**Hand-over after the visit to a housing company with outdoor car parks**

The customer wants a wall-mounted charging station for electric cars: AC, three-phase, with a Type 2 socket for the driver's own cable. It goes to residents and staff, so people without training use it every day. We plan 100,000 a year.

**What it must do**
- Deliver 22 kW: 3 x 32 A at 400 V, 50 Hz.
- Take any Type 2 plug to IEC 62196-2 and hold it locked while charging.
- Start on the driver's tag, report by radio, and show at a glance whether it is charging.
- Withstand a driver pushing or pulling the plug with 80 N.
- Trip at 30 mA AC and 6 mA DC leakage. The sites provide only a 40 A breaker.

**Where it goes**
- Outdoors on a wall, -30 to +40 °C, IP54.
- On holes already drilled 125 mm apart across and 160 mm up, with plugs for 4.8 mm screws.
- At most 220 mm wide, 290 mm high and 120 mm deep, because cars park close. At most 2 kg.
- The supply is a five-core cable, 8 to 22 mm thick, with cores of 1.5 to 16 mm². It comes from above or below.

**Service**
- One electrician must have a failed station working again within 10 minutes, without disconnecting the supply cores. The supply is isolated first, but a finger must not reach live metal if someone forgets.

**Cost and making**
- Factory cost of 200 euros or less, complete.
- We are a plastics moulder with our own electronics assembly. We have no two-colour moulding machine, and our fitters work by hand with screwdrivers at benches.

# The design

### What the use asks

Each live path carries 32 A for hours, in a closed housing, on a 40 °C day. The driver's 80 N acts along the plug. I size for 100 N to have some reserve.

The supply cores must stay in place while everything that can fail is exchanged. That requirement shapes the layout more than any other.

### What stays on the wall and what comes off

One box with terminals inside is the simplest layout. It loses because an exchange means undoing five cores of up to 16 mm². I split the station into three: a tray that is screwed to the wall and wired, a sealed electronics module that docks on it, and a cover over both.

The module could plug straight in toward the wall. With the socket at 45 degrees, an 80 N pull has 57 N away from the wall. Even with 15 N from every jaw at friction 0.3, five pins between two jaws each hold only 5 x 2 x 15 x 0.3 = 45 N, so the driver could unplug the module.

It therefore enters 14 mm high and slides down, with eight lugs behind hooks in the tray. A pull then seats it on its stops. A push lifts it, and four ribs inside the cover stand about 0.4 mm over its top edge to take that.

### A socket that drains and stays readable

A level socket holds rain in its well. One that points straight down hides its holes from the driver. At 45 degrees downward it drains and can still be seen.

The angle also helps the hooks. The plug's axis, drawn inward, meets the lugs' plane close to the lowest pair, so I let that pair take the whole pull. At 100 N it is 71 N outward, or 35 N a lug. A lug is 11 mm long, 3.2 mm thick and stands out 10 mm. With its bevelled corner taken off, its root has a section modulus of about 16 mm³: 35 x 10 / 16 = about 22 MPa. Polycarbonate yields near 60 MPa.

A bought actuator drives a pin about 5 mm into the well to lock the plug.

### 32 A from the supply core to the plug

- **Terminals.** Each brass block has a cage of 8.6 x 7 mm with a flat floor. Its 8 mm roof holds the 12 mm long M8 screw by at least four turns of thread, even when the screw reaches the floor.
- **Dock contacts.** Two forked jaws of 0.8 mm phosphor bronze grip each pin. Together they have 2 x (14 - 4.4) x 0.8 = 15.4 mm², or 2.1 A/mm².
- **Pins.** The 6 mm pins are narrowest where the end of the M4 thread just reaches into the shank: (6² - 4²) x π / 4 = 15.7 mm², or 2.0 A/mm². The earth pin sits 4 mm lower, so it makes first and breaks last. The jaws are wider apart there, so it is 7 mm thick.
- **Leakage.** The four live wires pass through one fluxgate ring and the earth wire passes outside it. A plain current transformer cannot see the 6 mA DC.

A shroud covers the terminals. Its keyholes are 6.8 mm wide for the live pins, 8.2 mm where these enter, and the jaws lie 10.4 mm below the keyholes' mouths.

### Keeping water out of the part that matters

The two shells of the module close on a sponge ring, 3 mm thick and pressed to 1.9 mm. Solid rubber needs far more force, and across the top edge the nearest screws are 157 mm apart. Eight screws close the seam, two of them in notches beside the socket, where the plug pulls. O-rings seal the pins and the sleeves.

The tray's wiring space is vented and drained instead. Cooling air needs the openings, and water that enters can leave. A rib on the module's back leads water past the pins.

### A cover without visible screws

Screws through the front are simple, but they put holes in the face that takes the rain. I hang the cover on two pegs of the tray. Two catches click into its underside, and one M3 screw locks it from below.

Aluminium would block the radio and the tag reader. It is also heavy: cover and tray have roughly 0.13 m² of skin, and at 2.5 mm that adds about 0.5 kg, which uses up the 2 kg. Both are flame-retardant polycarbonate, 2.5 mm thick.

A rigid lid over the socket needs a hinge pin, a spring and a seal. One silicone piece does all three jobs. Its hollow spigot is 0.3 mm a side too large for the well, and its tail hides the screw and catches.

### How each family is made

- **Cover, tray, shells and socket housing** are injection moulded, with slides where needed. The tool reaches under the tray's hooks through windows from the wall side.
- **Shroud, socket body and retainer** are glass-filled PBT, because they hold warm contacts in place. They have no undercuts.
- **Light window and seals** are separate pieces, since we cannot mould two materials in one shot.
- **Pins and sleeves** are turned from brass bar and silvered. The jaws are stamped and the terminals milled from bar.
- **The sponge ring** is cut from sheet with a steel-rule die.

For the cost aim, screws tap straight into moulded bosses. Only the cover screw, which is undone at each service, gets a metal insert.

Bought parts are the lock actuator, leakage sensor, current transformers, thermistors, crimp lugs, vent membrane, touch foil, site tag, O-rings, insert, washers and screws.

### Bench, wall, then cover

1. Weld the light guide and socket housing into the front shell. Fit the lock, then the socket body with its sleeves and retainer.
2. Screw in the control board, which lies behind the front face for light, touch and tag reading.
3. Fit the power board with its pins and wires, and screw the lugs to the sleeves.
4. Close the rear shell on its gasket and test the module.
5. Fit terminals, contacts, shroud and plugs to the tray. Weld the light window into the cover.
6. On site, screw the tray to the wall, wire it, clamp the cable, write the current limit onto the site tag, dock the module, hang the cover, fit its screw and press in the rubber flap.

Until the rear shell closes, the front shell lies on its face and its screws go in from the open back, so a hand driver is enough.

### Check against the brief

The model does not yet have the two changes that this list asks for before release: its wiring space is still open, and its loss is still the estimated 12 W.

- **Size:** met. 195 x 258 x 106 mm with the rubber on, where 220 x 290 x 120 mm is allowed.
- **Mass:** met, at about 1.5 kg of the 2 kg allowed.
- **Wall holes:** met. 125 x 160 mm, with 5.5 mm clearance holes.
- **Supply cable:** met on size, with 24 mm entries, three above and one below. Grip and sealing over 8 to 22 mm are to be tested, and so is the room for thick cores that come from above and pass beside the shroud. Cores under 6 mm² are too thin for the sites' 40 A breaker. Where they are laid, the site needs a smaller breaker, and the station then gives less than 22 kW. Cores of 6 mm² must be checked for each site too: in PVC on a wall they carry about 41 x 0.87 = 36 A at 40 °C. The electrician therefore writes a current limit that matches the breaker onto the site tag, with a phone, before the module is docked. The module reads it there and passes it to the car over the control pilot. The tag stays on the tray, so a new module finds the same limit; with none to read, it does not charge.
- **22 kW:** missed at 40 °C, since the air may pass the parts' limit. Loss is estimated at 12 W and the module's air at 40 to 47 K over the outside. On a 40 °C day that is 80 to 87 °C, just under or just over the parts' 85 °C limit. Thermistors at the socket let the electronics reduce the current if it gets too hot. This is the price of having no fan. Less current misses 22 kW, so before release the loss must come down until the air stays under 85 °C with the wiring space closed. With the vents open and in the shade that is about 12 x 45 / 47 = 11.5 W at most. How much less it is with them closed and the sun on the dark cover, and which parts can save it, has to be worked out.
- **Type 2 fit and locking:** to be tested with gauges and plugs.
- **80 N on the plug:** to be tested. The lugs hold a single pull by the sum above, but daily pulls on their warm, sharp-cornered roots, the hooks, the cover's ribs under a push, and the sponge's tightness beside the socket under a pull still need proof.
- **Leakage trip:** to be tested. The sites' breaker does not sense leakage, so it must also be settled before release whether our sensor and relays may serve as the residual-current device.
- **IP54:** to be tested for the module. Missed for the wiring space, whose vents and drain slots let dust and splashes in. Live terminals sit there, so before release the space must be closed to IP54, also at the windows under the hooks, along the cover's edge and at its openings for pegs, catches and socket, which costs cooling air.
- **Cold of -30 °C:** to be tested on the lock, the catches, the rubber flap and the seals.
- **Exchange in 10 minutes:** to be tested. The supply cores stay connected.
- **Finger safety:** to be tested with the standard finger.
- **Tag, radio and visible state:** to be tested through the finished cover. Reading the site tag is to be tested through the module's back.
- **200 euros:** not costed. Tapped plastic bosses, the one-piece rubber flap and the die-cut gasket serve it.
- **100,000 a year by hand:** not shown. The bench time has to be worked out, and the three welds need a laser or ultrasonic welder, which the brief does not list.

design.py (build123d, millimetres) builds the pieces and their assembly, and ends with product, the parts list, where each made piece names the folder of its shop programs. Its other words: bodies: what moves as one, the first standing still; joins: how the copies of a body hold; joints: a tree, each at 0 in the pose drawn; holds_by: the pair that keeps a setting, or hand, or load; order: each copy with the way it comes from, and how far; show: about six seconds of the product at work; stands: false if it is held, hung or bolted down; mounted: what a wall, door or bench holds; limbs: a latch, tab or flap that bends as part of its piece; carries: the load of its use; yearly: how many are made in a year; spec: the ratings, loads, sizes and flows of such a product; turn: leaves its place by turning; tools: tool points with their payload; harnesses: wires and cables with their ends, holds and runs, cut to length. Part 1 of 2:

FILE: design.py
"""Wall-mounted AC charging station, 22 kW, with a Type 2 socket: backplate, plug-in module and cover."""
from functools import cache
from math import atan2, cos, degrees, radians, sin, tan

from build123d import *


# Housings are drawn on the wall: x to the right, y up, z out of the wall.
UPRIGHT = Rot(90, 0, 0)
CUT, KEEP = Mode.SUBTRACT, Mode.INTERSECT
DRAFT, SIDE_DRAFT, DRILL_POINT, REACH = 0.6, 2, 118, 30
PILOT, SMALL_PILOT, CLEAR, SMALL_CLEAR = 2.9, 2.4, 4, 3.4  # for tapping screws 3.5 and 2.9

# Cover
WIDTH, HEIGHT, WALL = 193, 256, 2.5
FACET_HALF, SHOULDER_Y, SHOULDER_R = 64, 244.5, 20
HIP, HIP_END, HIP_R = (94, 64), (78, 39), 36
TOP_Z, EDGE_Z, SKIRT_Z, LEAN, SWEEP = 80, 60, 27, 7, 29.5  # depths and slopes of the facets
KEEL_Y, KEEL_ANGLE, BELLY_R, CHIN_R, NOSE_R = -7.5, 34.5, 45, 28, 9
SLIT_Y, SLIT_L, SLIT_W, TOUCH_V, TOUCH_R = 152, 60, 2, 40, 1.4
HANG_Y, HANG_Z, PEGS, STOP_RIBS = 254, 69, [(-40, 74), (40, 74)], (-45, -15, 15, 45)  # top flange, pegs and ribs
LATCH_Z, CATCH_X, TABS = 34, 20.8, [(-9, 48), (9, 48)]  # screw, catches and rubber tabs in the belly
BARB_Y, ARM_SLOTS, ARM_ROOT = 6.7, (17, 28.5), 10  # the barbs enter the cover by 1.6
CAP_T, CAP_SIDE, TAIL_T, TAIL_HALF, FLAP_Z = 4, [(21.5, 21), (30, 2), (24, -15.5)], 1.8, 24, 55
CAP_BEVEL, GRIP_HALF, SPIGOT_L = 1.4, 9, 7.5

# Socket: IEC 62196-2 Type 2 female; depths count inward from its rim
MOUTH, SOCKET_TILT, NOSE_SET = (0, 20.5, 87.5), 45, 6.5  # the rim is flush with the cover, the module's nose set back
WELL_R, WELL_FLAT, WELL_DEPTH, TUBE_TOP, SCARF, LEAD_IN = 25.9, 18.9, 35.5, 8, 10, 1.2
# Looking into the outlet, flat up: PP CP, then L1 PE N, then L2 L3
POWER = {"PE": (0, 0), "N": (16, 0), "L1": (-16, 0), "L2": (-8, -13.9), "L3": (8, -13.9)}
SIGNAL = {"CP": (8, 11.2), "PP": (-8, 11.2)}
# Four fingers each: on the pin they press with 5 N and 1.5 N, and their tips open 0.2 and 0.12 into 0.45 of room
POWER_SLEEVE = dict(tube=13.8, pin=6, d=8.2, bore=5.75, relief=6.2, slit=20, collar=11, seal=9, barrel=7.6, hole=(3.3, 8.5, 4, 7.2), flat=3)
SIGNAL_SLEEVE = dict(tube=9.3, pin=3, d=5, bore=2.85, relief=3.15, slit=16, collar=7.2, seal=5, barrel=2.8, hole=(1.1, 6), flat=0)
SLEEVE_TOP, SLEEVE_L, COLLAR_AT, COLLAR_L, BORE_L, SAW_W = 10, 35, 25, 1.5, 22, 0.6
LAND, RELIEF_END, SEAL_END, CORD, GLAND = 3, 21.5, 28.8, 1.5, 1.2
PLATE_BACK, RETAINER_BACK, FENCE_BACK, FENCE_W, FENCE_T = 39, 41.5, 46.5, 9.6, 1.5
PALM, CRIMP, CRIMP_L = 1, Pos(0, 8.3, -2.2) * Rot(-135, 0, 0), 10  # the cable lugs' barrels stand at 45 degrees
SOCKET_SCREWS = [(s * 33.5 * cos(radians(a)), 33.5 * sin(radians(a))) for a in (40, -25) for s in (-1, 1)]
PROBES, PROBE_L = [(-16, -9.2), (16, -9.2)], 9
LOCK_AT, LOCK_BASE, LOCK_HOLE, LOCK_STROKE, LOCK_SEAT, LOCK_BACK = 18, 21.7, 7.6, 5.5, 29, 42  # the lock's depth is assumed
LOCK_SCREWS = [(-21.5, 31), (21.5, 31)]

# Module
SHELL, SHELL_GAP, SHELL_HALF, SHELL_TOP, SHELL_FOOT, SHELL_INSET = 2.2, 4, 72.3, 223, 12.5, 8
BACK_Z, RIM_Z, RIM_H, FLANGE, SEAL_AT, GROOVE_W, GROOVE_H = 29, 48, 5, 3.2, 0.4, 3.4, 3.2
GASKET, SQUEEZE = 3, 1.1  # seals are drawn at their free size
NOTCH_X, NOTCH_Y, NOTCH_R = 49, 39.5, 6.2  # a screw in a notch on each side of the socket keeps the seam shut against the plug's pull
SHELL_SCREWS = [(s * 78.5, y) for s in (-1, 1) for y in (64, 136, 208)] + [(s * NOTCH_X, NOTCH_Y) for s in (-1, 1)]
REBATE_HALF, REBATE_W, REBATE_H = 48, 5, 3  # along the top edge of the back
BOARD_Z, BOARD_T, BOARD_R = 35.5, 2, 6
BOARD_TOP = BOARD_Z + BOARD_T
BOARD_SCREWS = [(s * 61, y) for s in (-1, 1) for y in (90, 212)]
BOARD_SIDE = [(27, 84), (27, 54), (66, 54), (66, 218)]  # the board reaches down on both sides of the socket
LANES, OUTPUT_Y, EARTH_PAD = {"N": -27, "L1": -3, "L2": 21, "L3": 45}, 207, (-36, 134)
PHASES, COIL_AT, OUTPUTS = ("L1", "L2", "L3"), 12, {name: f"J{k}" for k, name in enumerate(POWER, 6)}
LINK = "+12V GND CLOSE RELAY_A RELAY_B TRIP TEST GND SCK MOSI MISO ADC_CS GRID_CS GND".split()
SENSE_LEADS, LOCK_LEADS = "CP PP NTC_1 GND NTC_2 GND".split(), "LOCK_A LOCK_B LOCK_SW GND".split()
RING_Y, RING_H, RING_T, BREATHER = 112, 19, 11, (45, 70)
DRIP_Y, DRIP_PEAK, DRIP_HALF, DRIP_H = 174, 185, 56, 5
GUIDE_H, CONTROL_T, CONTROL_W, CONTROL_L, CONTROL_V, CONTROL_R = 9.5, 1.6, 68, 116, -10, 3
CONTROL_SCREWS = [(s * 24, v) for s in (-1, 1) for v in (-28, 28)]
SPRING_D, SPRING_WIRE, FOIL_D, FOIL_T = 10, 0.5, 12, 0.1
COLOURS = dict(zip(POWER, ("green-yellow", "blue", "brown", "black", "grey")))
THREADED, WIRE_Z, CUP = {"N": (0, 4.6), "L1": (-4.6, 0), "L2": (0, -4.6), "L3": (4.6, 0)}, 64.8, -SLEEVE_TOP - SLEEVE_L

# Backplate
WALL_HOLES = [(s * 125 / 2, 133 + t * 160 / 2) for s in (-1, 1) for t in (-1, 1)]
PITCH, PIN_Y, PIN_D, EARTH_D, EARTH_LEAD, DOCK = 18, 150, 6, 7, 4, 14
POLES = {name: (k - 2) * PITCH for k, name in enumerate(POWER)}
PINS = {name: (x, PIN_Y - EARTH_LEAD * (name == "PE")) for name, x in POLES.items()}
PIN_L, PIN_BODY, PIN_BODY_L, PIN_ROOT, PIN_GROOVE, PIN_TAP, PIN_DRILL = 32, 9, 6.5, 7, (3, 5), 6.8, 8
TERMINAL_Y, TERMINAL_W, TERMINAL_L, TERMINAL_H = 109, 12, 22, 18
CAGE_W, CAGE_H, CAGE_R, CORE_Z, CORE_DEPTH, CLAMP_AT = 8.6, 7, 1.6, 6.5, 12.5, 6.5
CLAMP_L, CLAMPED, CONTACT_Z, CONTACT_TAP, CONTACT_DRILL = 12, 1.6, 8.5, 6.5, 7.5  # CLAMPED: a 10 mm2 core under the screw
STRIP, CONTACT_W, CONTACT_R, CONTACT_BASE, JAW, FLARE, JAW_BEND, FLARE_BEND = 0.8, 14, 1.6, 5.6, 20, 4.5, 95, 27
FORK_W, FORK_AT = 4.4, 12
HOOKS, HOOK_L, LUG_X, LUG_T = [76 + 36 * k for k in range(4)], 11, 82, 3.2
PADLOCK = (77.5, HOOKS[2] + HOOK_L / 2)
ENTRY_D, ENTRY_Y, ENTRY_Z, TOP_ENTRIES, TOP_ENTRY_Z, CABLE_D = 24, 32, 13.2, (-36, 0, 36), 15.7, 18.4
THROAT, PLUG_BORES, PLUG_STEP = 22, (19, 17, 15, 13, 11, 9, 7), 1.1
PLUG_CUT = max(d for d in PLUG_BORES if d < CABLE_D)
CLAMPS, SEAT, BITE = [(44.5, ENTRY_Z, (0,)), (239.5, TOP_ENTRY_Z, TOP_ENTRIES)], 10.2, 0.2  # y, height, entries; the ribs end SEAT under the entry's axis
RELIEF_T, RELIEF_W, RELIEF_HALF, SADDLE_R, SADDLE_H, HUMP_H = 3.5, 14, 18, THROAT / 2, 3.5, 7
BOSS_RISE, RECESS_D, RECESS = 1.6, 7.8, 0.8  # the bosses end over the entry's axis; they and the screw heads enter the ears
CABLE_Z = ENTRY_Z - SEAT - BITE + CABLE_D / 2
RELIEF_Y, RELIEF_Z = [y for y, *_ in CLAMPS], (CABLE_Z + CABLE_D / 2 - BITE - SADDLE_H, TOP_ENTRY_Z + BOSS_RISE - RECESS)  # on the cable; idle on its bosses
SHROUD_Y, SHROUD_L, SHROUD_Z, TAG, TAG_Z = 136.5, 70, 26, (-50, 67), 27
TRAY_INSET, TRAY_DROP, TRAY_KEEL, TRAY_FLOOR, TRAY_SILL = 1.2, 2.2, 2.9, 71, 39


def slope(angle):
    return tan(radians(angle))


FACET = Plane(Pos(0, SLIT_Y, TOP_Z + (HEIGHT - SLIT_Y) * slope(LEAN)) * Rot(-LEAN, 0, 0))
FLANK = Plane(Pos(FACET_HALF, 0, TOP_Z) * Rot(0, SWEEP, 0))
KEEL = Plane(Pos(0, KEEL_Y, EDGE_Z) * Rot(0, 0, KEEL_ANGLE) * Rot(90 - DRAFT, 0, 0))
SOCKET = Plane(Pos(MOUTH) * Rot(SOCKET_TILT, 0, 0))
GUIDE = FACET.offset(-SHELL_GAP - SHELL)
BOLT = Plane((0, LOCK_BASE, -LOCK_AT), x_dir=(1, 0, 0), z_dir=(0, 1, 0))  # in the socket's frame
LIP = Plane(Rot(SCARF, 0, 0))  # likewise
LOCK = Plane(SOCKET.location * BOLT.location)
CROWN_Y = HEIGHT + (TOP_Z - EDGE_Z) * slope(SIDE_DRAFT)
ROOF = Plane(Pos(0, CROWN_Y - TRAY_INSET - TRAY_DROP - (EDGE_Z - TOP_ENTRY_Z) * slope(SIDE_DRAFT), TOP_ENTRY_Z) * Rot(-90 - SIDE_DRAFT, 0, 0))


# Sketches and features
def disc(d):
    with BuildSketch() as s:
        Circle(d / 2)
    return s.sketch


def rect(w, h, r=0):
    with BuildSketch() as s:
        RectangleRounded(w, h, r) if r else Rectangle(w, h)
    return s.sketch


def slot(w, length):
    with BuildSketch() as s:
        SlotOverall(length, w, rotation=90)
    return s.sketch


def shape(*corners):
    """A polygon, anticlockwise; a third number rounds that corner."""
    with BuildSketch() as s:
        Polygon(*[c[:2] for c in corners], align=None)
        for x, y, r in (c for c in corners if len(c) > 2):
            fillet(s.vertices().sort_by_distance((x, y, 0))[0], r)
    return s.sketch


def mirrored(*right):
    return [*right, *[(-c[0], *c[1:]) for c in right[::-1] if c[0]]]


def both_sides(*right):
    return shape(*mirrored(*right))


def grown(sketch, by):
    with BuildSketch() as s:
        add(sketch)
        if by:
            offset(amount=by, kind=Kind.INTERSECTION)
    return s.sketch


def dee(by, ears=0):
    """The outline of the Type 2 well, grown all round, with or without ears for the socket's screws."""
    with BuildSketch() as s:
        Circle(WELL_R + by)
        split(bisect_by=Plane.XZ.offset(-WELL_FLAT - by))
        fillet(s.vertices().group_by(Axis.Y)[-1], 3 + by)
        if ears:
            with Locations(SOCKET_SCREWS):
                Circle(ears)
    return s.sketch


def arch(r, centre):
    """A round top on drafted sides, standing on y = 0."""
    with BuildSketch() as s:
        with BuildLine():
            top = CenterArc((0, centre), r, SIDE_DRAFT, 180 - 2 * SIDE_DRAFT)
            foot = (top @ 0).X + (top @ 0).Y * slope(SIDE_DRAFT)
            Polyline(top @ 1, (-foot, 0), (foot, 0), top @ 0)
        make_face()
    return s.sketch


def pad(sketch, start, end, at=((0, 0),), draft=DRAFT, on=Plane.XY, mode=Mode.ADD):
    """Extrudes the sketch from one height over a plane to another, narrowing by the draft, at each place."""
    solid = extrude(sketch, abs(end - start), dir=(0, 0, 1), taper=draft, mode=Mode.PRIVATE).solid()
    solid = solid if end > start else solid.mirror(Plane.XY)
    add([on.location * Pos(x, y, start) * solid for x, y in at], mode=mode)


def band(outer, inner, start, end, on=Plane.XY, mode=Mode.ADD):
    pad(outer - inner, start, end, draft=0, on=on, mode=mode)


def turned(*profile, at=(Location(),), mode=Mode.ADD):
    """Revolves (radius, z) corners about z."""
    solid = revolve(Plane.XZ * shape(*profile), Axis.Z, mode=Mode.PRIVATE)
    add([place * solid for place in at], mode=mode)


def drilled(d, depth, thread=0, tapped=0, at=Location()):
    """A blind hole down from z = 0 with the drill's point, and its thread."""
    mouth = [(d / 2, -tapped), (thread / 2, -tapped), (thread / 2, 0)] if thread else [(d / 2, 0)]
    turned((0, 0), (0, -depth - d / 2 * slope(90 - DRILL_POINT / 2)), (d / 2, -depth), *mouth, at=[at], mode=CUT)


def edges_on(part, *planes):
    return [e for e in part.edges() if all(abs(p.to_local_coords(e @ t).Z) < 1e-4 for p in planes for t in (0, 0.5, 1))]


def keel_y(x, inset):
    return KEEL_Y + abs(x) * slope(KEEL_ANGLE) + inset / cos(radians(KEEL_ANGLE))


def keel_x(y, inset):
    return (y - keel_y(0, inset)) / slope(KEEL_ANGLE)


def row(y):
    return [(x, y) for x in POLES.values()]


# Master forms
@cache
def outline():
    return both_sides((HIP_END[0], -20), HIP_END, (*HIP, HIP_R), (WIDTH / 2, SHOULDER_Y, SHOULDER_R), (FACET_HALF, CROWN_Y))


@cache
def shield(inset):
    """All that lies so far under the cover's skin: facet, flanks, chins, nose and belly."""
    nose, flank, keel = SOCKET.offset(-inset), FLANK.offset(-inset), KEEL.offset(-inset)
    with BuildPart() as p:
        pad(rect(110, 300), -5, 125, [(55, 120)], 0)
        for plane in (FACET.offset(-inset), flank, keel, nose):
            split(bisect_by=plane, keep=Keep.BOTTOM)
        fillet(edges_on(p, flank, keel), CHIN_R - inset)
        mirror(about=Plane.YZ)
        fillet(edges_on(p, keel, Plane.YZ), BELLY_R - inset)
        fillet(edges_on(p, nose), NOSE_R - inset)
    return p.part


@cache
def belly(inset):
    with BuildPart() as p:
        pad(rect(120, 320), -10, 130, [(60, 120)], 0)
        split(bisect_by=KEEL.offset(-inset), keep=Keep.BOTTOM)
        mirror(about=Plane.YZ)
        fillet(edges_on(p, KEEL.offset(-inset), Plane.YZ), BELLY_R - inset)
    return p.part


@cache
def cover_form():
    with BuildPart() as p:
        pad(grown(outline(), (EDGE_Z - SKIRT_Z) * slope(SIDE_DRAFT)), SKIRT_Z, 110, draft=SIDE_DRAFT)
        add(shield(0), mode=KEEP)
    return p.part


@cache
def tray_form(inset, top=110):
    by = (top - EDGE_Z) * slope(SIDE_DRAFT) - inset
    with BuildSketch() as plan:
        add(Pos(0, -TRAY_DROP) * grown(outline(), by - TRAY_INSET))
        add(both_sides((0, keel_y(0, TRAY_KEEL - by), BELLY_R - TRAY_KEEL + by), (120, keel_y(120, TRAY_KEEL - by)), (120, 300)), mode=KEEP)
    with BuildPart() as p:
        pad(plan.sketch, top, inset, draft=SIDE_DRAFT)
        for s in (-1, 1):
            split(bisect_by=Plane((s * TRAY_FLOOR, 0, 0), z_dir=(-s, 0, 1)).offset(inset))
    return p.part


def shell_corners(by):
    """The module's outline, grown all round."""
    half, foot, inset = SHELL_HALF + by, SHELL_FOOT - by, SHELL_INSET - by
    side, roof = NOTCH_X - NOTCH_R + by, NOTCH_Y + NOTCH_R - by
    notch = [(side, keel_y(side, inset), NOTCH_R + by), (side, roof, NOTCH_R - by), (keel_x(roof, inset), roof, NOTCH_R + by)]
    return mirrored((keel_x(foot, inset), foot, 20 + by), *notch, (half, keel_y(half, inset), 10 + by), (half, SHELL_TOP + by, 10 + by))


def shell_plan(by):
    return shape(*shell_corners(by))


@cache
def hood(inset):
    """The front shell's form, so far under its skin."""
    with BuildPart() as p:
        pad(shell_plan(-inset), RIM_Z, 110, draft=1)
        add(shield(SHELL_GAP + inset), mode=KEEP)
        split(bisect_by=SOCKET.offset(-NOSE_SET - inset), keep=Keep.BOTTOM)
    return p.part


# Cover
def belly_holes(mode):
    pad(rect(10, 3, 1), REACH, -9, TABS, 0, Plane.XZ, mode)
    pad(rect(6, 5, 0.5), REACH, -13, [(s * CATCH_X, LATCH_Z) for s in (-1, 1)], 0, Plane.XZ, mode)
    turned((0, REACH), (0, -4), (1.7, -4), (1.7, -1.66), (3.5, 0.14), (3.5, REACH), at=[LATCH], mode=mode)


BELLY_Y = keel_y(0, BELLY_R - (EDGE_Z - LATCH_Z) * slope(DRAFT)) - BELLY_R
LATCH = Pos(0, BELLY_Y + 0.2, LATCH_Z) * Rot(90, 0, 0)


def peg_slots(mode):
    pad(rect(11, 3.4, 0.5), 1 - HANG_Y, -HEIGHT - REACH, PEGS, 0, Plane.XZ, mode)


def light_slit(mode):
    extrude(FACET * slot(SLIT_W, SLIT_L), WALL + 1, dir=(0, 0, -1), mode=mode)


def plug_hole(mode):
    pad(dee(2.55), 20, -25, draft=0, on=SOCKET, mode=mode)


def make_front_cover():
    with BuildPart() as room:
        add(shield(WALL))
        pad(rect(2 * FACET_HALF - 8, 10), TOP_Z, HANG_Z, [(0, HANG_Y + 5)], mode=CUT)  # leaves the top flange
        pad(rect(1.6, 22), TOP_Z + 4, HANG_Z + 3, [(x, SHELL_TOP + 10.8) for x in STOP_RIBS], mode=CUT)  # ribs that take the plug's push on the module
    with BuildPart() as p:
        add(cover_form())
        add(room.part, mode=CUT)
        with Locations(FACET.location * Pos(0, TOUCH_V, -0.4) * Rot(0, 90, 0)):
            Sphere(TOUCH_R)  # the pip that marks the touch button
        for feature in (plug_hole, light_slit, belly_holes, peg_slots):
            feature(CUT)
    return p.part


def make_light_window():
    with BuildPart() as p:
        pad(slot(8, SLIT_L + 6), -WALL, -WALL - 1.1, draft=0)  # weld flange
        pad(slot(SLIT_W - 0.1, SLIT_L - 0.8), -WALL, 0, draft=0)
    return p.part


def make_rubber_cover():
    face = SOCKET.offset(CAP_T)
    with BuildSketch() as cap:
        with BuildLine():
            ThreePointArc(*CAP_SIDE)
            Line(CAP_SIDE[0], (0, CAP_SIDE[0][1]))
            Polyline(CAP_SIDE[2], (TAIL_HALF, -70), (0, -70))
            mirror(about=Plane.YZ)
        make_face()
    (_, top), (rim, _), (_, neck) = CAP_SIDE
    with BuildPart() as bevel:
        turned((rim - CAP_BEVEL - 1, CAP_T + 1), (rim + 1, CAP_T - CAP_BEVEL - 1), (rim + 1, CAP_T + 1))
        split(bisect_by=Plane.ZX.offset(neck))
    with BuildPart() as heads:
        pad(rect(11.4, 4.4, 1.5), 0, -12, TABS, 0, Plane.XZ)
        add(belly(WALL), mode=KEEP)
        pad(rect(9.9, 2.9, 1), 0, -12, TABS, 0, Plane.XZ)
        add(belly(-1), mode=KEEP)
        add(belly(WALL + 1), mode=CUT)
    with BuildPart() as p:
        add(belly(-TAIL_T))
        split(bisect_by=face, keep=Keep.BOTTOM)
        fillet(p.faces().filter_by(face)[0].edges().sort_by(Axis.Y)[0], 16)
        pad(cap.sketch, CAP_T + 1, -55, draft=0, on=SOCKET, mode=KEEP)
        add(SOCKET.location * bevel.part, mode=CUT)
        for s in (-1, 1):  # the top edge's bevels run out toward a finger grip
            split(bisect_by=Plane(face.location * Plane((s * GRIP_HALF, top, 0), z_dir=(s * 0.15, 1, 1)).location), keep=Keep.BOTTOM)
        split(bisect_by=Plane.XY.offset(SKIRT_Z))
        add(shield(0), mode=CUT)
        pad(dee(0.55), 0, -SPIGOT_L, draft=0, on=SOCKET)  # spigot with a lead-in, tight in the well
        pad(dee(0.55), -SPIGOT_L, -SPIGOT_L - 1, draft=35, on=SOCKET)
        pad(dee(-1.5), 0, -SPIGOT_L - 1, draft=0, on=SOCKET, mode=CUT)
        add(heads.part)
    return p.part


# Backplate
def tray_openings(mode):
    """Windows under the hooks, side vents and drains: all formed from the wall side."""
    roof = BACK_Z + LUG_T + 0.6
    with BuildPart() as window:
        pad(rect(20, 20), 0, roof + 1.7, [(LUG_X - 9.3, 9.65)])
        pad(rect(20, 20), 0, RIM_Z, [(LUG_X - 0.7, HOOK_L - 8.2)], 3, mode=KEEP)  # the two sides where the mould shuts off
        pad(shape((-2, roof), (HOOK_L - 3, roof), (HOOK_L + 2, roof + 3), (-2, roof + 3)), 60, 100, draft=0, on=Plane.YZ, mode=CUT)  # the hook's roof and its lead-in
    add([Pos(0, y) * side for y in HOOKS for side in (window.part, window.part.mirror(Plane.YZ))], mode=mode)
    for s in (-1, 1):
        pad(shape(*[(s * x, y) for x, y in ((75, -8), (87, -4), (87, 4), (75, 8))][::s]), 0, 22, [(0, y + 23) for y in HOOKS], 3, mode=mode)
        pad(rect(3, 11), 0, 26.1, [(s * 46.5, 138)], mode=mode)
        pad(slot(2.5, 12), 0, WALL, [(s * x, keel_y(x, 28)) for x in range(28, 65, 6)] + [(s * x, keel_y(x, 8)) for x in (20, 25, 30)], 3, mode=mode)
    pad(disc(20), 0, TAG_Z - 2, [TAG], SIDE_DRAFT, mode=mode)
    pad(rect(18, 4), 0, WALL, [(0, ENTRY_Y + WALL + 2)], 0, mode=mode)
    pad(arch(ENTRY_Z + 0.1, ENTRY_Z), 0, -ENTRY_Y, draft=0, on=Plane.XZ, mode=mode)


def top_entries(mode):
    pad(disc(ENTRY_D + 2.7), REACH, -WALL - 1, [(x, 0) for x in TOP_ENTRIES], 2.5, ROOF, mode)


def bottom_entry(mode):
    pad(disc(ENTRY_D), REACH, -ENTRY_Y - WALL - 0.2, [(0, ENTRY_Z)], 0, Plane.XZ, mode)
    pad(disc(4), 0, -13, [(0, LATCH_Z)], 0, Plane.XZ, mode)


def make_tray():
    hook_top, sill = BACK_Z + LUG_T + 0.6 + WALL, BACK_Z - 0.2
    with BuildPart() as side:
        pad(rect(2.2, 190), 0, sill, [(TRAY_FLOOR - 2, 130)])  # the module slides on this wall
        pad(Rot(0, 0, KEEL_ANGLE) * rect(66, 2.2), 0, sill - 4, [(41.5, keel_y(41.5, 25))])
        for y in HOOKS:
            pad(rect(28, 2.8), 0, hook_top, [(LUG_X + 5, y - 0.9)])  # stop rib
            pad(rect(6, 2.8), 0, sill, [(TRAY_FLOOR + 1, y - 0.9)])
            pad(rect(14, 2.4), 0, hook_top, [(LUG_X + 9, y + HOOK_L - 1.4)])
            pad(shape((-0.2, -1.2), (3.2, -1.2), (3.2, 9.5), (4.4, 16.5), (1.6, 16.5), (-0.2, 9.5)), 0, hook_top, [(LUG_X, y)])  # its flare steers the lug before the pins bite
            pad(rect(10.5, HOOK_L), hook_top - WALL, hook_top, [(LUG_X - 3.3, y + HOOK_L / 2 - 0.8)], 0)
        pad(rect(2.4, 10), 0, 28.4, [(48.5, 138)])  # snap hook for the shroud
        pad(shape((46.2, 26.1), (48, 26.1), (48, 28.4), (47.6, 28.4), (46.2, 26.6)), -133.5, -142.5, draft=0, on=Plane.XZ)
    bosses = {z + BOSS_RISE: sorted({(x + s * RELIEF_HALF, y) for x in entries for s in (-1, 1)}) for y, z, entries in CLAMPS}
    with BuildPart() as inside:
        pad(arch(ENTRY_Z + 2.3, ENTRY_Z), 0, -ENTRY_Y - 2 * WALL, draft=0, on=Plane.XZ)  # cable channel
        split(bisect_by=Plane((0, ENTRY_Y + WALL, ENTRY_Z), z_dir=(0, -1, -slope(DRAFT))))
        add([side.part, side.part.mirror(Plane.YZ)])
        for y, z, entries in CLAMPS:
            pad(disc(7.5), 0, z + BOSS_RISE, bosses[z + BOSS_RISE])
            pad(rect(20, 1.5), 0, z - SEAT, [(x, y + s * 3) for x in entries for s in (-1, 1)])
        pad(disc(24), 0, TAG_Z, [TAG], SIDE_DRAFT)  # lifts the site tag to the module's reading coil
        pad(rect(3.6, 2), 0, 6, [(s * 43, SHROUD_Y + t * (SHROUD_L / 2 + 1.2)) for s in (-1, 1) for t in (-1, 1)])  # locate the shroud
        pad(rect(TERMINAL_W + 4.2, TERMINAL_L + 5), 0, 9, row(TERMINAL_Y + TERMINAL_L / 2))
        pad(arch(4, LATCH_Z - 27.5), -5, -10.8, [(0, 27.5)], 0, Plane.XZ)
        add(tray_form(WALL / 2), mode=KEEP)
    with BuildPart() as p:
        add(tray_form(0))
        add(tray_form(WALL), mode=CUT)
        pad(rect(160, 124), 110, TRAY_SILL, draft=SIDE_DRAFT, mode=CUT)
        add(shield(WALL + 0.2), mode=KEEP)
        add(inside.part)
        pad(rect(TERMINAL_W + 0.5, TERMINAL_L + 0.9), 9, WALL, row(TERMINAL_Y + TERMINAL_L / 2), mode=CUT)
        pad(rect(9, 6), 9, 5, row(TERMINAL_Y), mode=CUT)
        pad(rect(11, 6), 9, 3.7, row(TERMINAL_Y + TERMINAL_L), mode=CUT)
        for z, spots in bosses.items():
            pad(disc(PILOT), z, 0, spots, mode=CUT)
        pad(disc(5.5), 0, WALL, WALL_HOLES, 0, mode=CUT)
        pad(disc(4.5), hook_top, BACK_Z, [PADLOCK], 0, mode=CUT)
        pad(rect(10, 2.6, 0.5), 1.5 - HANG_Y, 0.2 - HEIGHT, PEGS, 3, Plane.XZ)
        pad(disc(8), -7, -BELLY_Y - WALL, [(0, LATCH_Z)], 0, Plane.XZ)
        for s in (-1, 1):  # catch arms with their barbs, which the release tool's two prongs press in
            pad(rect(2.4, 16), TRAY_SILL, ARM_ROOT, [(s * x, 14) for x in ARM_SLOTS], mode=CUT)
            pad(rect(ARM_SLOTS[1] - ARM_SLOTS[0], 16), TRAY_SILL, LATCH_Z + 2.2, [(s * sum(ARM_SLOTS) / 2, 14)], mode=CUT)
            barb = Plane.YZ.offset(s * (CATCH_X - 2.3)) * Pos(BARB_Y, LATCH_Z) * shape((0, -2.3), (4.6, -2.3), (4.6, 2.2), (2.4, 2.2), (0, -1.5))
            extrude(barb, 5.3, dir=(s, 0.56, 0))
        for feature in (tray_openings, top_entries, bottom_entry):
            feature(CUT)
    return p.part


def make_terminal():
    """For 1.5 to 16 mm2: the screw runs through the roof and closes on the cage's flat floor. A groove keeps the contact from turning."""
    with BuildPart() as p:
        Box(TERMINAL_W, TERMINAL_L, TERMINAL_H, align=(Align.CENTER, Align.MIN, Align.MIN))
        pad(rect(CAGE_W, CAGE_H, CAGE_R), 0, -CORE_DEPTH, [(0, CORE_Z)], 0, Plane.XZ, CUT)
        pad(disc(8), TERMINAL_H, CORE_Z, [(0, CLAMP_AT)], 0, mode=CUT)
        pad(rect(TERMINAL_W, CONTACT_W + 0.1), STRIP - TERMINAL_L, -TERMINAL_L, [(0, CONTACT_Z)], 0, Plane.XZ, CUT)
        drilled(2.5, CONTACT_DRILL, 3, CONTACT_TAP, Pos(0, TERMINAL_L, CONTACT_Z) * Rot(-90, 0, 0))
    return p.part


def make_spring_contact():
    with BuildPart() as p:
        with BuildSketch(Plane.XZ):
            with BuildLine():
                run = Line((0, STRIP / 2), (CONTACT_BASE / 2, STRIP / 2))
                for angle, length in ((JAW_BEND, JAW), (-FLARE_BEND, FLARE)):
                    bend = JernArc(run @ 1, run % 1, CONTACT_R + STRIP / 2, angle)
                    run = Line(bend @ 1, bend @ 1 + (bend % 1) * length)
            trace(line_width=STRIP)
        extrude(amount=CONTACT_W / 2, both=True)
        mirror(about=Plane.YZ)
        Cylinder(1.6, 4 * STRIP, mode=CUT)
        pad(slot(FORK_W, 2 * JAW + FORK_W), -10, 10, [(0, FORK_AT + JAW)], 0, Plane.YZ, CUT)
    return p.part


def wire_mouths(mode):
    pad(rect(9.6, 6), WALL, 14, row(TERMINAL_Y - 6), 3, mode=mode)


def make_terminal_shroud():
    ceiling, top = SHROUD_Z - 2, BACK_Z - 0.6
    with BuildPart() as p:
        pad(rect(94.4, SHROUD_L, 3), WALL, SHROUD_Z, [(0, SHROUD_Y)])
        pad(rect(PITCH - 1.4, SHROUD_L - 4, 1), WALL, ceiling, row(SHROUD_Y), mode=CUT)
        fillet(edges_on(p, Plane.XY.offset(ceiling)), 0.6)
        pad(disc(12.2), ceiling, WALL + TERMINAL_H + 0.2, row(TERMINAL_Y + CLAMP_AT))
        pad(disc(9.2), WALL + TERMINAL_H, ceiling, row(TERMINAL_Y + CLAMP_AT), mode=CUT)
        pad(disc(6), ceiling, SHROUD_Z, row(TERMINAL_Y + CLAMP_AT), 0, mode=CUT)
        for pole, (x, y) in PINS.items():  # keyholes in collars, which part the poles and stop a test finger 4 above the live jaws
            w, middle = (EARTH_D if pole == "PE" else PIN_D) + 0.8, [(x, y + DOCK / 2)]
            pad(slot(w + 5, DOCK + w + 5), SHROUD_Z, top, middle)
            pad(slot(w, DOCK + w), top, SHROUD_Z - 1, middle, mode=CUT)
            turned((0, SHROUD_Z - 1), (w / 2 + 0.65, SHROUD_Z - 1), (w / 2 + 0.7, top - 0.8), (w / 2 + 1.4, top), (0, top), at=[Pos(x, y + DOCK)], mode=CUT)
            pad(slot(w + 2, DOCK + w + 2), ceiling, SHROUD_Z - 1, middle, mode=CUT)
        wire_mouths(CUT)
    return p.part


def cable_saddle(mode, centre=SADDLE_H - SADDLE_R):
    for r, half in ((SADDLE_R, 0), (SADDLE_R + 0.4, 0.8)):  # leaves a tooth in the middle
        for s in (-1, 1):
            pad(disc(2 * r), s * half, s * 40, [(0, centre)], 0, Plane.XZ, mode)


def ear_recesses(mode, face=0, floor=RECESS):
    pad(disc(RECESS_D), face, floor, [(s * RELIEF_HALF, 0) for s in (-1, 1)], mode=mode)


def make_strain_relief():
    """Its screws draw a tooth onto the cable between two ribs: cables of 15 to 22 lie in the saddle and, turned over, 8 to 15 in the hump's groove."""
    with BuildPart() as p:
        pad(both_sides((25, 0), (25, RELIEF_T), (12, RELIEF_T), (5.5, HUMP_H + 0.6)), -RELIEF_W, RELIEF_W, draft=0, on=Plane.XZ)
        pad(rect(2 * RELIEF_HALF + 10, RELIEF_W, 6), 0, 12, draft=1, mode=KEEP)
        cable_saddle(CUT)
        cable_saddle(CUT, HUMP_H + SADDLE_R)
        ear_recesses(CUT)
        ear_recesses(CUT, RELIEF_T, RELIEF_T - RECESS)
        pad(disc(CLEAR), 0, RELIEF_T, [(s * RELIEF_HALF, 0) for s in (-1, 1)], 0, mode=CUT)
    return p.part


PLUG_RIM = [(THROAT / 2, 0), (THROAT / 2, -WALL - 2), (ENTRY_D / 2 - 0.1, -WALL - 2), (12.9, -WALL - 0.5), (12.9, -WALL),
            (ENTRY_D / 2 + 0.3, -WALL), (ENTRY_D / 2 + 0.3, 0), (13.1, 0), (13.1, 1.5)]


def make_blind_plug():
    with BuildPart() as p:
        turned(*PLUG_RIM, (0, 1.5), (0, 0))
    return p.part


def plug_steps(wall):
    steps = [(d / 2 + wall, 1.5 + PLUG_STEP * n + wall) for k, d in enumerate(PLUG_BORES) for n in (k, k + 1)]
    return [*steps, (0, steps[-1][1])]


def plug_bore(mode):
    turned((0, 0), (THROAT / 2, 0), *plug_steps(0), mode=mode)


def sealing_cone():
    """As moulded: a closed, stepped cone for cables of 8 to 22."""
    with BuildPart() as p:
        turned(*PLUG_RIM, (12.2, 1.5), *plug_steps(0.9), (0, 0))
        plug_bore(CUT)
    return p.part


def make_sealing_plug():
    """As fitted: cut open at the first step that is smaller than the cable."""
    with BuildPart() as p:
        add(sealing_cone())
        Hole(PLUG_CUT / 2)
    return p.part


# Module
def clamp_rebate(mode):
    """Clears a strain relief on a thick cable in a top entry, while the module stands high to dock."""
    pad(rect(2 * REBATE_HALF, 2 * REBATE_W, 1), BACK_Z, BACK_Z + REBATE_H, [(0, SHELL_TOP)], mode=mode)


def make_rear_shell():
    lug = shape((0, 0), (HOOK_L, 0), (HOOK_L, LUG_T), (3, LUG_T), (0, LUG_T - 1.4))  # its leading edge is bevelled in front and at the side
    with BuildPart() as p:
        pad(shell_plan(0), RIM_Z, BACK_Z, draft=1)
        pad(shell_plan(FLANGE), RIM_Z, RIM_Z - RIM_H)
        pad(disc(8), RIM_Z, RIM_Z - 11, SHELL_SCREWS)
        for s in (-1, 1):
            pad(rect(5, 3), RIM_Z, RIM_Z - 11, [(x - s * 5, y) for x, y in SHELL_SCREWS if x * s > 0])
            pad(lug, s * (SHELL_HALF - 1), s * LUG_X, [(y, BACK_Z + 0.3) for y in HOOKS], on=Plane.YZ)
            pad(shape(*[(s * (LUG_X + x), y) for x, y in ((-2.6, -1), (1, -1), (1, 5))][::s]), BACK_Z, BACK_Z + 4, [(0, y) for y in HOOKS], 0, mode=CUT)
        pad(both_sides((0, DRIP_PEAK), (DRIP_HALF, DRIP_Y), (DRIP_HALF, DRIP_Y + 1.6), (0, DRIP_PEAK + 1.6)), BACK_Z, BACK_Z - DRIP_H)  # sheds water to both sides of the pins
        pad(disc(4), BACK_Z, BACK_Z - DRIP_H, [(0, DRIP_PEAK)])  # takes the sprue
        pad(shell_plan(-SHELL), RIM_Z, BACK_Z + SHELL, draft=1, mode=CUT)
        pad(rect(2 * (REBATE_HALF + SHELL), REBATE_W), BACK_Z + SHELL, BACK_Z + SHELL + REBATE_H, [(0, SHELL_TOP - SHELL - REBATE_W / 2)])
        fillet(edges_on(p, Plane.XY.offset(BACK_Z + SHELL)), 1)
        fillet(max(edges_on(p, Plane.XY.offset(BACK_Z + SHELL + REBATE_H)), key=lambda e: e.center().Y), 1)
        clamp_rebate(CUT)
        band(shell_plan(SEAL_AT + GROOVE_W / 2), shell_plan(SEAL_AT - GROOVE_W / 2), RIM_Z, RIM_Z - GROOVE_H, mode=CUT)
        pad(shell_plan(SEAL_AT), RIM_Z, RIM_Z - 0.8, draft=0, mode=CUT)  # only the outer land stops the squeeze
        pad(disc(PIN_BODY + 4.4), BACK_Z + SHELL, BOARD_Z - 0.5, PINS.values())
        bore = PIN_BODY / 2 + 0.2
        turned((0, BACK_Z), (bore - 0.03, BACK_Z), (bore + 0.02, BOARD_Z - 1.7), (bore + 0.5, BOARD_Z - 0.5), (0, BOARD_Z - 0.5), at=[Pos(*a) for a in PINS.values()], mode=CUT)
        pad(disc(PILOT), RIM_Z, RIM_Z - 11, SHELL_SCREWS, mode=CUT)
        pad(disc(4.5), BACK_Z, BACK_Z + 4, [PADLOCK, BREATHER], 0, mode=CUT)
    return p.part


def hood_pockets(mode):
    pad(disc(7), 84, BOARD_TOP + 14, BOARD_SCREWS, 2.2, mode=mode)
    pad(slot(5.1, SLIT_L + 2.4), 5, -0.2, draft=LEAN + 3, on=GUIDE, mode=mode)


def barrel_hole(mode):
    pad(dee(2.45), 20, -30, draft=0, on=SOCKET, mode=mode)


def make_front_shell():
    with BuildPart() as towers:
        pad(disc(11), 84, BOARD_TOP, BOARD_SCREWS, 2.2)
        add(hood(SHELL / 2), mode=KEEP)
        pad(disc(11 - 2 * (84 - RIM_Z) * slope(2.2)), RIM_Z, BOARD_TOP, BOARD_SCREWS, 2.2)
    with BuildPart() as p:
        add(hood(0))
        pad(disc(FOIL_D + 1), SHELL, SHELL + SHELL_GAP - WALL - 0.2, [(0, TOUCH_V)], LEAN + 3, GUIDE)  # fills the air gap behind the touch button
        pad(shell_plan(FLANGE), RIM_Z, RIM_Z + FLANGE)
        pad(rect(12, 8, 3.5), RIM_Z, RIM_Z + FLANGE, [(x - 2 * x / abs(x), y) for x, y in SHELL_SCREWS])
        add(hood(SHELL), mode=CUT)
        add(towers.part)
        band(shell_plan(SEAL_AT + 0.7), shell_plan(SEAL_AT - 0.7), RIM_Z, RIM_Z - GROOVE_H + GASKET - SQUEEZE)  # tongue that presses the sponge gasket
        for feature in (barrel_hole, hood_pockets):
            feature(CUT)
        pad(disc(CLEAR), RIM_Z, RIM_Z + FLANGE, SHELL_SCREWS, 0, mode=CUT)
        pad(disc(PILOT), BOARD_TOP, BOARD_TOP + 12, BOARD_SCREWS, mode=CUT)
    return p.part


def well(mode):
    pad(dee(0.25), 0, -WELL_DEPTH, draft=0.55, mode=mode)
    for rim in (Plane.XY, Plane(LIP.location * Pos(0, -0.4))):
        pad(dee(0.25 + LEAD_IN), 0, -3, draft=35, on=rim, mode=mode)
    pad(disc(3.8), 0, -21, SOCKET_SCREWS[:2], mode=mode)


def lock_hole(mode):
    pad(disc(LOCK_HOLE), -3.5, 60, draft=0, on=BOLT, mode=mode)


def saddle(inset):
    return hood(SHELL + inset).moved(SOCKET.location.inverse())


def make_socket_housing():
    """The well of the Type 2 socket, on a saddle that is welded into the nose of the front shell."""
    with BuildSketch() as flange:
        add(dee(5.3, ears=5.5))
        with Locations([(x, y - 5) for x, y in LOCK_SCREWS]):
            add(slot(9, 19))
    with BuildPart() as barrel:
        pad(dee(2.3), -21, 0)
        split(bisect_by=LIP, keep=Keep.BOTTOM)  # the lower lip is cut back, so that the cover swings over it
        add(belly(WALL + 0.4).moved(SOCKET.location.inverse()), mode=KEEP)
    with BuildPart() as front:
        pad(rect(100, 100), 0, -20.5, draft=0)
        pad(rect(100, 60), 0, -33, [(0, 10)], 0)
        add(saddle(0), mode=CUT)
    with BuildPart() as p:
        pad(flange.sketch, -5, -35, draft=1)
        add(saddle(0), mode=KEEP)
        add(saddle(1.8), mode=CUT)
        pad(dee(2.7), 0, -WELL_DEPTH, draft=0.8)
        pad(disc(7.6), 0, -WELL_DEPTH, SOCKET_SCREWS)
        for x, y in SOCKET_SCREWS:
            pad(Rot(0, 0, degrees(atan2(y, x))) * rect(5, 2.6), 0, 1 - WELL_DEPTH, [(0.87 * x, 0.87 * y)])
        pad(disc(6.4), 0, -LOCK_SEAT, LOCK_SCREWS)
        add(front.part, mode=CUT)
        add(barrel.part)
        band(dee(1.8), dee(0.4), -WELL_DEPTH, -WELL_DEPTH - 0.85)  # tongue that presses the seal
        for feature in (well, lock_hole):
            feature(CUT)
        pad(disc(PILOT), -WELL_DEPTH, -25, SOCKET_SCREWS, mode=CUT)
        pad(disc(SMALL_PILOT), -LOCK_SEAT, -14.8, LOCK_SCREWS, mode=CUT)
    return p.part


def make_gasket():
    with BuildPart() as p:
        band(shell_plan(SEAL_AT + GASKET / 2), shell_plan(SEAL_AT - GASKET / 2), 0, GASKET)
    return p.part


def make_socket_seal():
    with BuildPart() as p:
        band(dee(2), dee(0.2), 0, 1.5)
    return p.part


def make_socket_body():
    with BuildPart() as p:
        pad(dee(3.8, ears=5), -PLATE_BACK, -WELL_DEPTH)
        band(dee(2.3), dee(-0.1), -WELL_DEPTH, -WELL_DEPTH - 2, mode=CUT)
        for size, spots in ((POWER_SLEEVE, POWER.values()), (SIGNAL_SLEEVE, SIGNAL.values())):
            pad(disc(size["tube"] + 0.25), -WELL_DEPTH, -TUBE_TOP, spots, 0.55)
            pad(disc(size["d"] + 1.45), -PLATE_BACK, 0.4 - SLEEVE_TOP, spots, 0.55, mode=CUT)
            pad(disc(size["seal"] + 2 * GLAND), -PLATE_BACK, -SLEEVE_TOP - COLLAR_AT, spots, mode=CUT)
            pad(disc(size["seal"] + 2 * CORD), -PLATE_BACK, 0.7 - PLATE_BACK, spots, 30, mode=CUT)  # the O-ring's lead-in
            pad(disc(size["pin"] + 1.2), -TUBE_TOP, -SLEEVE_TOP, spots, 10, mode=CUT)
        pad(disc(CLEAR), -PLATE_BACK, -WELL_DEPTH, SOCKET_SCREWS, 0, mode=CUT)
    return p.part


def tail_section(size, play=0):
    with BuildSketch() as s:
        Circle(size["barrel"] / 2 + play)
        if size["flat"]:
            split(bisect_by=Plane.XZ.offset(-size["flat"] - play))
    return s.sketch


def make_sleeve_retainer():
    """Its holes key the power sleeves, and its fences part the cable lugs and limit their turning."""
    with BuildPart() as fence:
        pad(slot(FENCE_W + 2 * FENCE_T, 30 + 2 * FENCE_T), -RETAINER_BACK, -FENCE_BACK, [(0, 15 - FENCE_W / 2)])
        pad(slot(FENCE_W, 30), -FENCE_BACK, -RETAINER_BACK, [(0, 15 - FENCE_W / 2)], mode=CUT)
        pad(rect(20, 30), -FENCE_BACK, -RETAINER_BACK, [(0, 21.5)], mode=CUT)
    with BuildPart() as p:
        pad(dee(3.8, ears=5), -PLATE_BACK, -RETAINER_BACK, draft=0)
        add([Pos(*spot) * fence.part for spot in POWER.values()])
        for size, spots in ((POWER_SLEEVE, POWER.values()), (SIGNAL_SLEEVE, SIGNAL.values())):
            pad(tail_section(size, 0.25), -RETAINER_BACK, -PLATE_BACK, spots, mode=CUT)
        pad(disc(7), -RETAINER_BACK, -FENCE_BACK, PROBES)
        pad(disc(3.2), -PLATE_BACK, -FENCE_BACK, PROBES, 0, mode=CUT)
        pad(disc(CLEAR), -PLATE_BACK, -RETAINER_BACK, SOCKET_SCREWS, 0, mode=CUT)
    return p.part


def sleeve_profile(size):
    r, collar, seal, barrel = (size[key] / 2 for key in ("d", "collar", "seal", "barrel"))
    return [(r - 0.3, 0), (r, -0.3), (r, -COLLAR_AT), (collar, -COLLAR_AT), (collar, -COLLAR_AT - COLLAR_L),
            (seal, -COLLAR_AT - COLLAR_L), (seal, -SEAL_END), (barrel, -SEAL_END), (barrel, 0.2 - SLEEVE_L), (barrel - 0.2, -SLEEVE_L)]


def sleeve(size):
    """Slit fingers that spring on the plug's pin with a land, relieved behind it; a collar; an O-ring's seat; a tail, tapped for a lug or drilled for a lead."""
    with BuildPart() as p:
        turned((0, 0), *sleeve_profile(size), (0, -SLEEVE_L))
        drilled(size["bore"], BORE_L)
        pad(disc(size["relief"]), -LAND, -RELIEF_END, draft=0, mode=CUT)
        turned((0, 0), (0, -size["bore"] / 2 - 0.4), (size["bore"] / 2 + 0.4, 0), mode=CUT)
        drilled(*size["hole"], at=Pos(0, 0, -SLEEVE_L) * Rot(180, 0, 0))
        with Locations(Rot(0, 0, 0), Rot(0, 0, 90)):
            Box(2 * size["d"], SAW_W, 2 * size["slit"], mode=CUT)
        if size["flat"]:
            pad(rect(10, 4), -SEAL_END, -SLEEVE_L, [(0, size["flat"] + 2)], 0, mode=CUT)
    return p.part


def make_power_sleeve():
    return sleeve(POWER_SLEEVE)


def make_signal_sleeve():
    return sleeve(SIGNAL_SLEEVE)


def pin_profile(d):
    body = PIN_BODY / 2
    return [(body - 0.3, 0), (body, -0.6), (body, 0.5 - PIN_BODY_L), (body - 0.5, -PIN_BODY_L), (d / 2, -PIN_BODY_L), (d / 2, 1 - PIN_L), (d / 2 - 1, -PIN_L)]


def pin(d):
    with BuildPart() as p:
        turned((0, 0), *pin_profile(d), (0, -PIN_L))
        band(disc(PIN_BODY + 1), disc(PIN_ROOT), -PIN_GROOVE[0], -PIN_GROOVE[1], mode=CUT)
        drilled(3.3, PIN_DRILL, 4, PIN_TAP)
    return p.part


def make_power_pin():
    return pin(PIN_D)


def make_earth_pin():
    return pin(EARTH_D)


def make_light_guide():
    with BuildPart() as p:
        pad(rect(58, SLIT_L + 7, 5), 0, -2, draft=0)
        pad(slot(3, SLIT_L), 0, SHELL, draft=0)
        pad(slot(3, SLIT_L), -2, 2 - GUIDE_H)
        pad(disc(6.2), -2, -GUIDE_H, CONTROL_SCREWS)
        pad(disc(SMALL_PILOT), -GUIDE_H, -1.1, CONTROL_SCREWS, mode=CUT)
    return p.part


def make_power_board():
    with BuildPart() as p:
        pad(both_sides(*[(*corner, BOARD_R) for corner in BOARD_SIDE]), 0, BOARD_T, draft=0)
        pad(disc(CLEAR), 0, BOARD_T, BOARD_SCREWS, 0, mode=CUT)
        pad(disc(4.3), 0, BOARD_T, PINS.values(), 0, mode=CUT)
        pad(disc(4.2), 0, BOARD_T, [EARTH_PAD] + [(x, OUTPUT_Y) for x in LANES.values()], 0, mode=CUT)
    return p.part


def make_control_board():
    with BuildPart() as p:
        pad(rect(CONTROL_W, CONTROL_L, CONTROL_R), 0, CONTROL_T, [(0, CONTROL_V)], 0)
        pad(disc(3.2), 0, CONTROL_T, CONTROL_SCREWS, 0, mode=CUT)
    return p.part


def make_touch_spring():
    return washer(SPRING_D - 2 * SPRING_WIRE, SPRING_D, GUIDE_H - FOIL_T)  # the room that the coil takes


# Bought parts
def make_lock_actuator():
    with BuildPart() as p:
        pad(shape((LOCK_BASE, -12), (LOCK_BASE, -35), (25, -35), (25, -LOCK_BACK), (38, -LOCK_BACK), (38, -27.5), (26, -12)), -17, 17, draft=0, on=Plane.YZ)
        pad(rect(49.5, 6.5, 3), -LOCK_SEAT, -LOCK_SEAT - 2, [(0, LOCK_SCREWS[0][1])], 0)
        pad(disc(SMALL_CLEAR), -LOCK_SEAT, -LOCK_SEAT - 2, LOCK_SCREWS, 0, mode=CUT)
        pad(disc(LOCK_HOLE - 0.3), 0, -2.4, draft=0, on=BOLT)
        band(disc(LOCK_HOLE), disc(6), -0.55, -1.85, BOLT, CUT)
        pad(disc(4.1), -2.4, 0, draft=0, on=BOLT, mode=CUT)
        pad(disc(5), 0, 1 + LOCK_STROKE, draft=0, on=BOLT, mode=CUT)
    return p.part


def make_lock_pin():
    with BuildPart() as p:
        turned((0, -2.4), (1.2, -2.4), (2, -0.8), (2, LOCK_STROKE), (2.4, LOCK_STROKE), (2.4, 1 + LOCK_STROKE), (0, 1 + LOCK_STROKE))
    return p.part


def make_cable_lug():
    with BuildPart() as p:
        pad(disc(8.6), 0, -PALM, draft=0)
        pad(rect(4.4, 7), 0, -PALM, [(0, 5.5)], 0)
        pad(rect(4.4, 2), 0, -2.4, [(0, 8.3)], 0)
        pad(disc(5.2), 0, CRIMP_L, draft=0, on=Plane(CRIMP))
        Hole(2.15)
    return p.part


def make_lug_sleeve():
    """Insulates the barrel where it passes the next poles' screws."""
    lug = make_cable_lug()
    with BuildPart() as p:
        pad(disc(6.6), -1.6, CRIMP_L, draft=0, on=Plane(CRIMP))
        add(lug, mode=CUT)
    return p.part


def make_leakage_sensor():
    with BuildPart() as p:
        band(arch(17, RING_H), Pos(0, RING_H) * disc(20), -RING_T / 2, RING_T / 2, Plane.XZ)
    return p.part


def make_current_transformer():
    with BuildPart() as p:
        pad(disc(18), 0, 9, draft=0)
        pad(rect(10, 8, 1), 0, 9, [(3.3 - COIL_AT, 0)], 0)
        Hole(3.75)
    return p.part


def washer(bore, d, thick):
    with BuildPart() as p:
        pad(disc(d), 0, thick, draft=0)
        if bore:
            Hole(bore / 2)
    return p.part


def o_ring(bore, cord):
    with BuildPart() as p:
        Torus((bore + cord) / 2, cord / 2)
    return p.part


def screw(profile, key):
    top = profile[-1][1]
    with BuildPart() as p:
        turned((0, profile[0][1]), *profile, (0, top))
        with BuildSketch(Plane.XY.offset(top)):
            RegularPolygon(key / 2, 6, major_radius=False)
        extrude(amount=-0.6 * key, mode=CUT)
    return p.part


def tapping(d, length):
    return screw([(0.1 * d, -length), (d / 2, 0.8 * d - length), (d / 2, 0), (0.95 * d, 0), (0.95 * d, 0.48 * d), (0.63 * d, 0.83 * d)], 0.7 * d)


def on(plane, spots, z=0, flip=False):
    """Places in the product: spots at a height over a plane of the wall's frame."""
    return [UPRIGHT * plane.location * Pos(x, y, z) * Rot(180 * flip, 0, 0) for x, y in spots]


def point(x, y, z, plane=Plane.XY):
    return [round(v, 2) for v in on(plane, [(x, y)], z)[0].position]


def way(x, y, z, plane=Plane.XY):
    return [round(v, 4) for v in on(plane, [(x, y)], z)[0].position - on(plane, [(0, 0)])[0].position]


def copies(name, count, first=1):
    return [f"{name}-{k}" for k in range(first, first + count)]

if __name__ == "__main__":
    XY = Plane.XY
    ENDS = Plane((0, TERMINAL_Y + TERMINAL_L - STRIP, WALL + CONTACT_Z), x_dir=(1, 0, 0), z_dir=(0, 1, 0))
    terminal, contact, relief, blind = make_terminal(), make_spring_contact(), make_strain_relief(), make_blind_plug()
    power_pin, power_sleeve, signal_sleeve = make_power_pin(), make_power_sleeve(), make_signal_sleeve()
    set_screw = screw([(3.4, -CLAMP_L), (4, 0.6 - CLAMP_L), (4, 0)], 4)
    cap_screw = screw([(1.5, -6), (1.5, 0), (2.75, 0), (2.75, 3)], 2.5)
    pan_screw = screw([(2, -8), (2, 0), (4, 0), (4, 1.4), (2.5, 3.1)], 2.5)
    sunk_screw = screw([(1.5, -8), (1.5, -1.86), (3.36, 0)], 2)
    short, medium, long = tapping(2.9, 9.5), tapping(3.5, 13), tapping(3.5, 16)
    assembly = Compound(children=[
        UPRIGHT * make_tray(),  # Tray-1
        *[a * tapping(4.8, 38) for a in on(XY, WALL_HOLES, WALL)],  # Wall screw
        UPRIGHT * Pos(0, BELLY_Y + WALL, LATCH_Z) * Rot(90, 0, 0) * washer(3, 4, -4),  # Insert-1
        UPRIGHT * Pos(*TAG, TAG_Z) * washer(0, 18, 0.4),  # Site tag-1
        *[a * terminal for a in on(XY, row(TERMINAL_Y), WALL)],  # Terminal
        *[a * set_screw for a in on(XY, row(TERMINAL_Y + CLAMP_AT), WALL + CORE_Z - CAGE_H / 2 + CLAMPED + CLAMP_L)],  # Terminal screw
        *[a * contact for a in on(ENDS, row(0))],  # Spring contact
        *[a * washer(3.2, 5.5, 0.45) for a in on(ENDS, row(0), STRIP)],  # Contact washer
        *[a * cap_screw for a in on(ENDS, row(0), STRIP + 0.45)],  # Contact screw
        UPRIGHT * make_terminal_shroud(),  # Terminal shroud-1
        *[a * blind for a in on(ROOF, [(x, 0) for x in TOP_ENTRIES])],  # Blind plug
        UPRIGHT * Pos(0, ENTRY_Y, ENTRY_Z) * Rot(90, 0, 0) * make_sealing_plug(),  # Sealing plug-1
        *[UPRIGHT * Pos(0, y, z) * relief for y, z in zip(RELIEF_Y, RELIEF_Z)],  # Strain relief
        *[UPRIGHT * Pos(s * RELIEF_HALF, y, z + RELIEF_T - RECESS) * long for y, z in zip(RELIEF_Y, RELIEF_Z) for s in (-1, 1)],  # Relief screw
        UPRIGHT * make_rear_shell(),  # Rear shell-1
        UPRIGHT * Pos(0, 0, RIM_Z - GROOVE_H - SQUEEZE / 2) * make_gasket(),  # Gasket-1
        UPRIGHT * make_front_shell(),  # Front shell-1
        *[a * medium for a in on(XY, SHELL_SCREWS, RIM_Z + FLANGE)],  # Shell screw
        UPRIGHT * Pos(*BREATHER, BACK_Z + SHELL) * washer(0, 12, 0.3),  # Vent membrane-1
        UPRIGHT * SOCKET.location * make_socket_housing(),  # Socket housing-1
        UPRIGHT * SOCKET.location * make_socket_body(),  # Socket body-1
        UPRIGHT * SOCKET.offset(-WELL_DEPTH - 2).location * make_socket_seal(),  # Socket seal-1
        *[a * power_sleeve for a in on(SOCKET, POWER.values(), -SLEEVE_TOP)],  # Power sleeve
        *[a * signal_sleeve for a in on(SOCKET, SIGNAL.values(), -SLEEVE_TOP)],  # Signal sleeve
        *[a * o_ring(POWER_SLEEVE["seal"], CORD) for a in on(SOCKET, POWER.values(), CORD - PLATE_BACK)],  # Power O-ring
        *[a * o_ring(SIGNAL_SLEEVE["seal"], CORD) for a in on(SOCKET, SIGNAL.values(), CORD - PLATE_BACK)],  # Signal O-ring
        UPRIGHT * SOCKET.location * make_sleeve_retainer(),  # Sleeve retainer-1
        *[a * long for a in on(SOCKET, SOCKET_SCREWS, -RETAINER_BACK, True)],  # Socket screw
        *[a * washer(0, 3, PROBE_L) for a in on(SOCKET, PROBES, -PLATE_BACK, True)],  # Thermistor
        UPRIGHT * SOCKET.location * make_lock_actuator(),  # Lock actuator-1
        UPRIGHT * LOCK.location * make_lock_pin(),  # Lock pin-1
        UPRIGHT * LOCK.offset(-1.2).location * o_ring(6, 1),  # Lock O-ring-1
        *[a * short for a in on(SOCKET, LOCK_SCREWS, -LOCK_SEAT - 2, True)],  # Actuator screw
        UPRIGHT * GUIDE.location * make_light_guide(),  # Light guide-1
        UPRIGHT * GUIDE.location * Pos(0, TOUCH_V, -FOIL_T) * washer(0, FOIL_D, FOIL_T),  # Touch foil-1
        UPRIGHT * GUIDE.offset(-GUIDE_H - CONTROL_T).location * make_control_board(),  # Control board-1
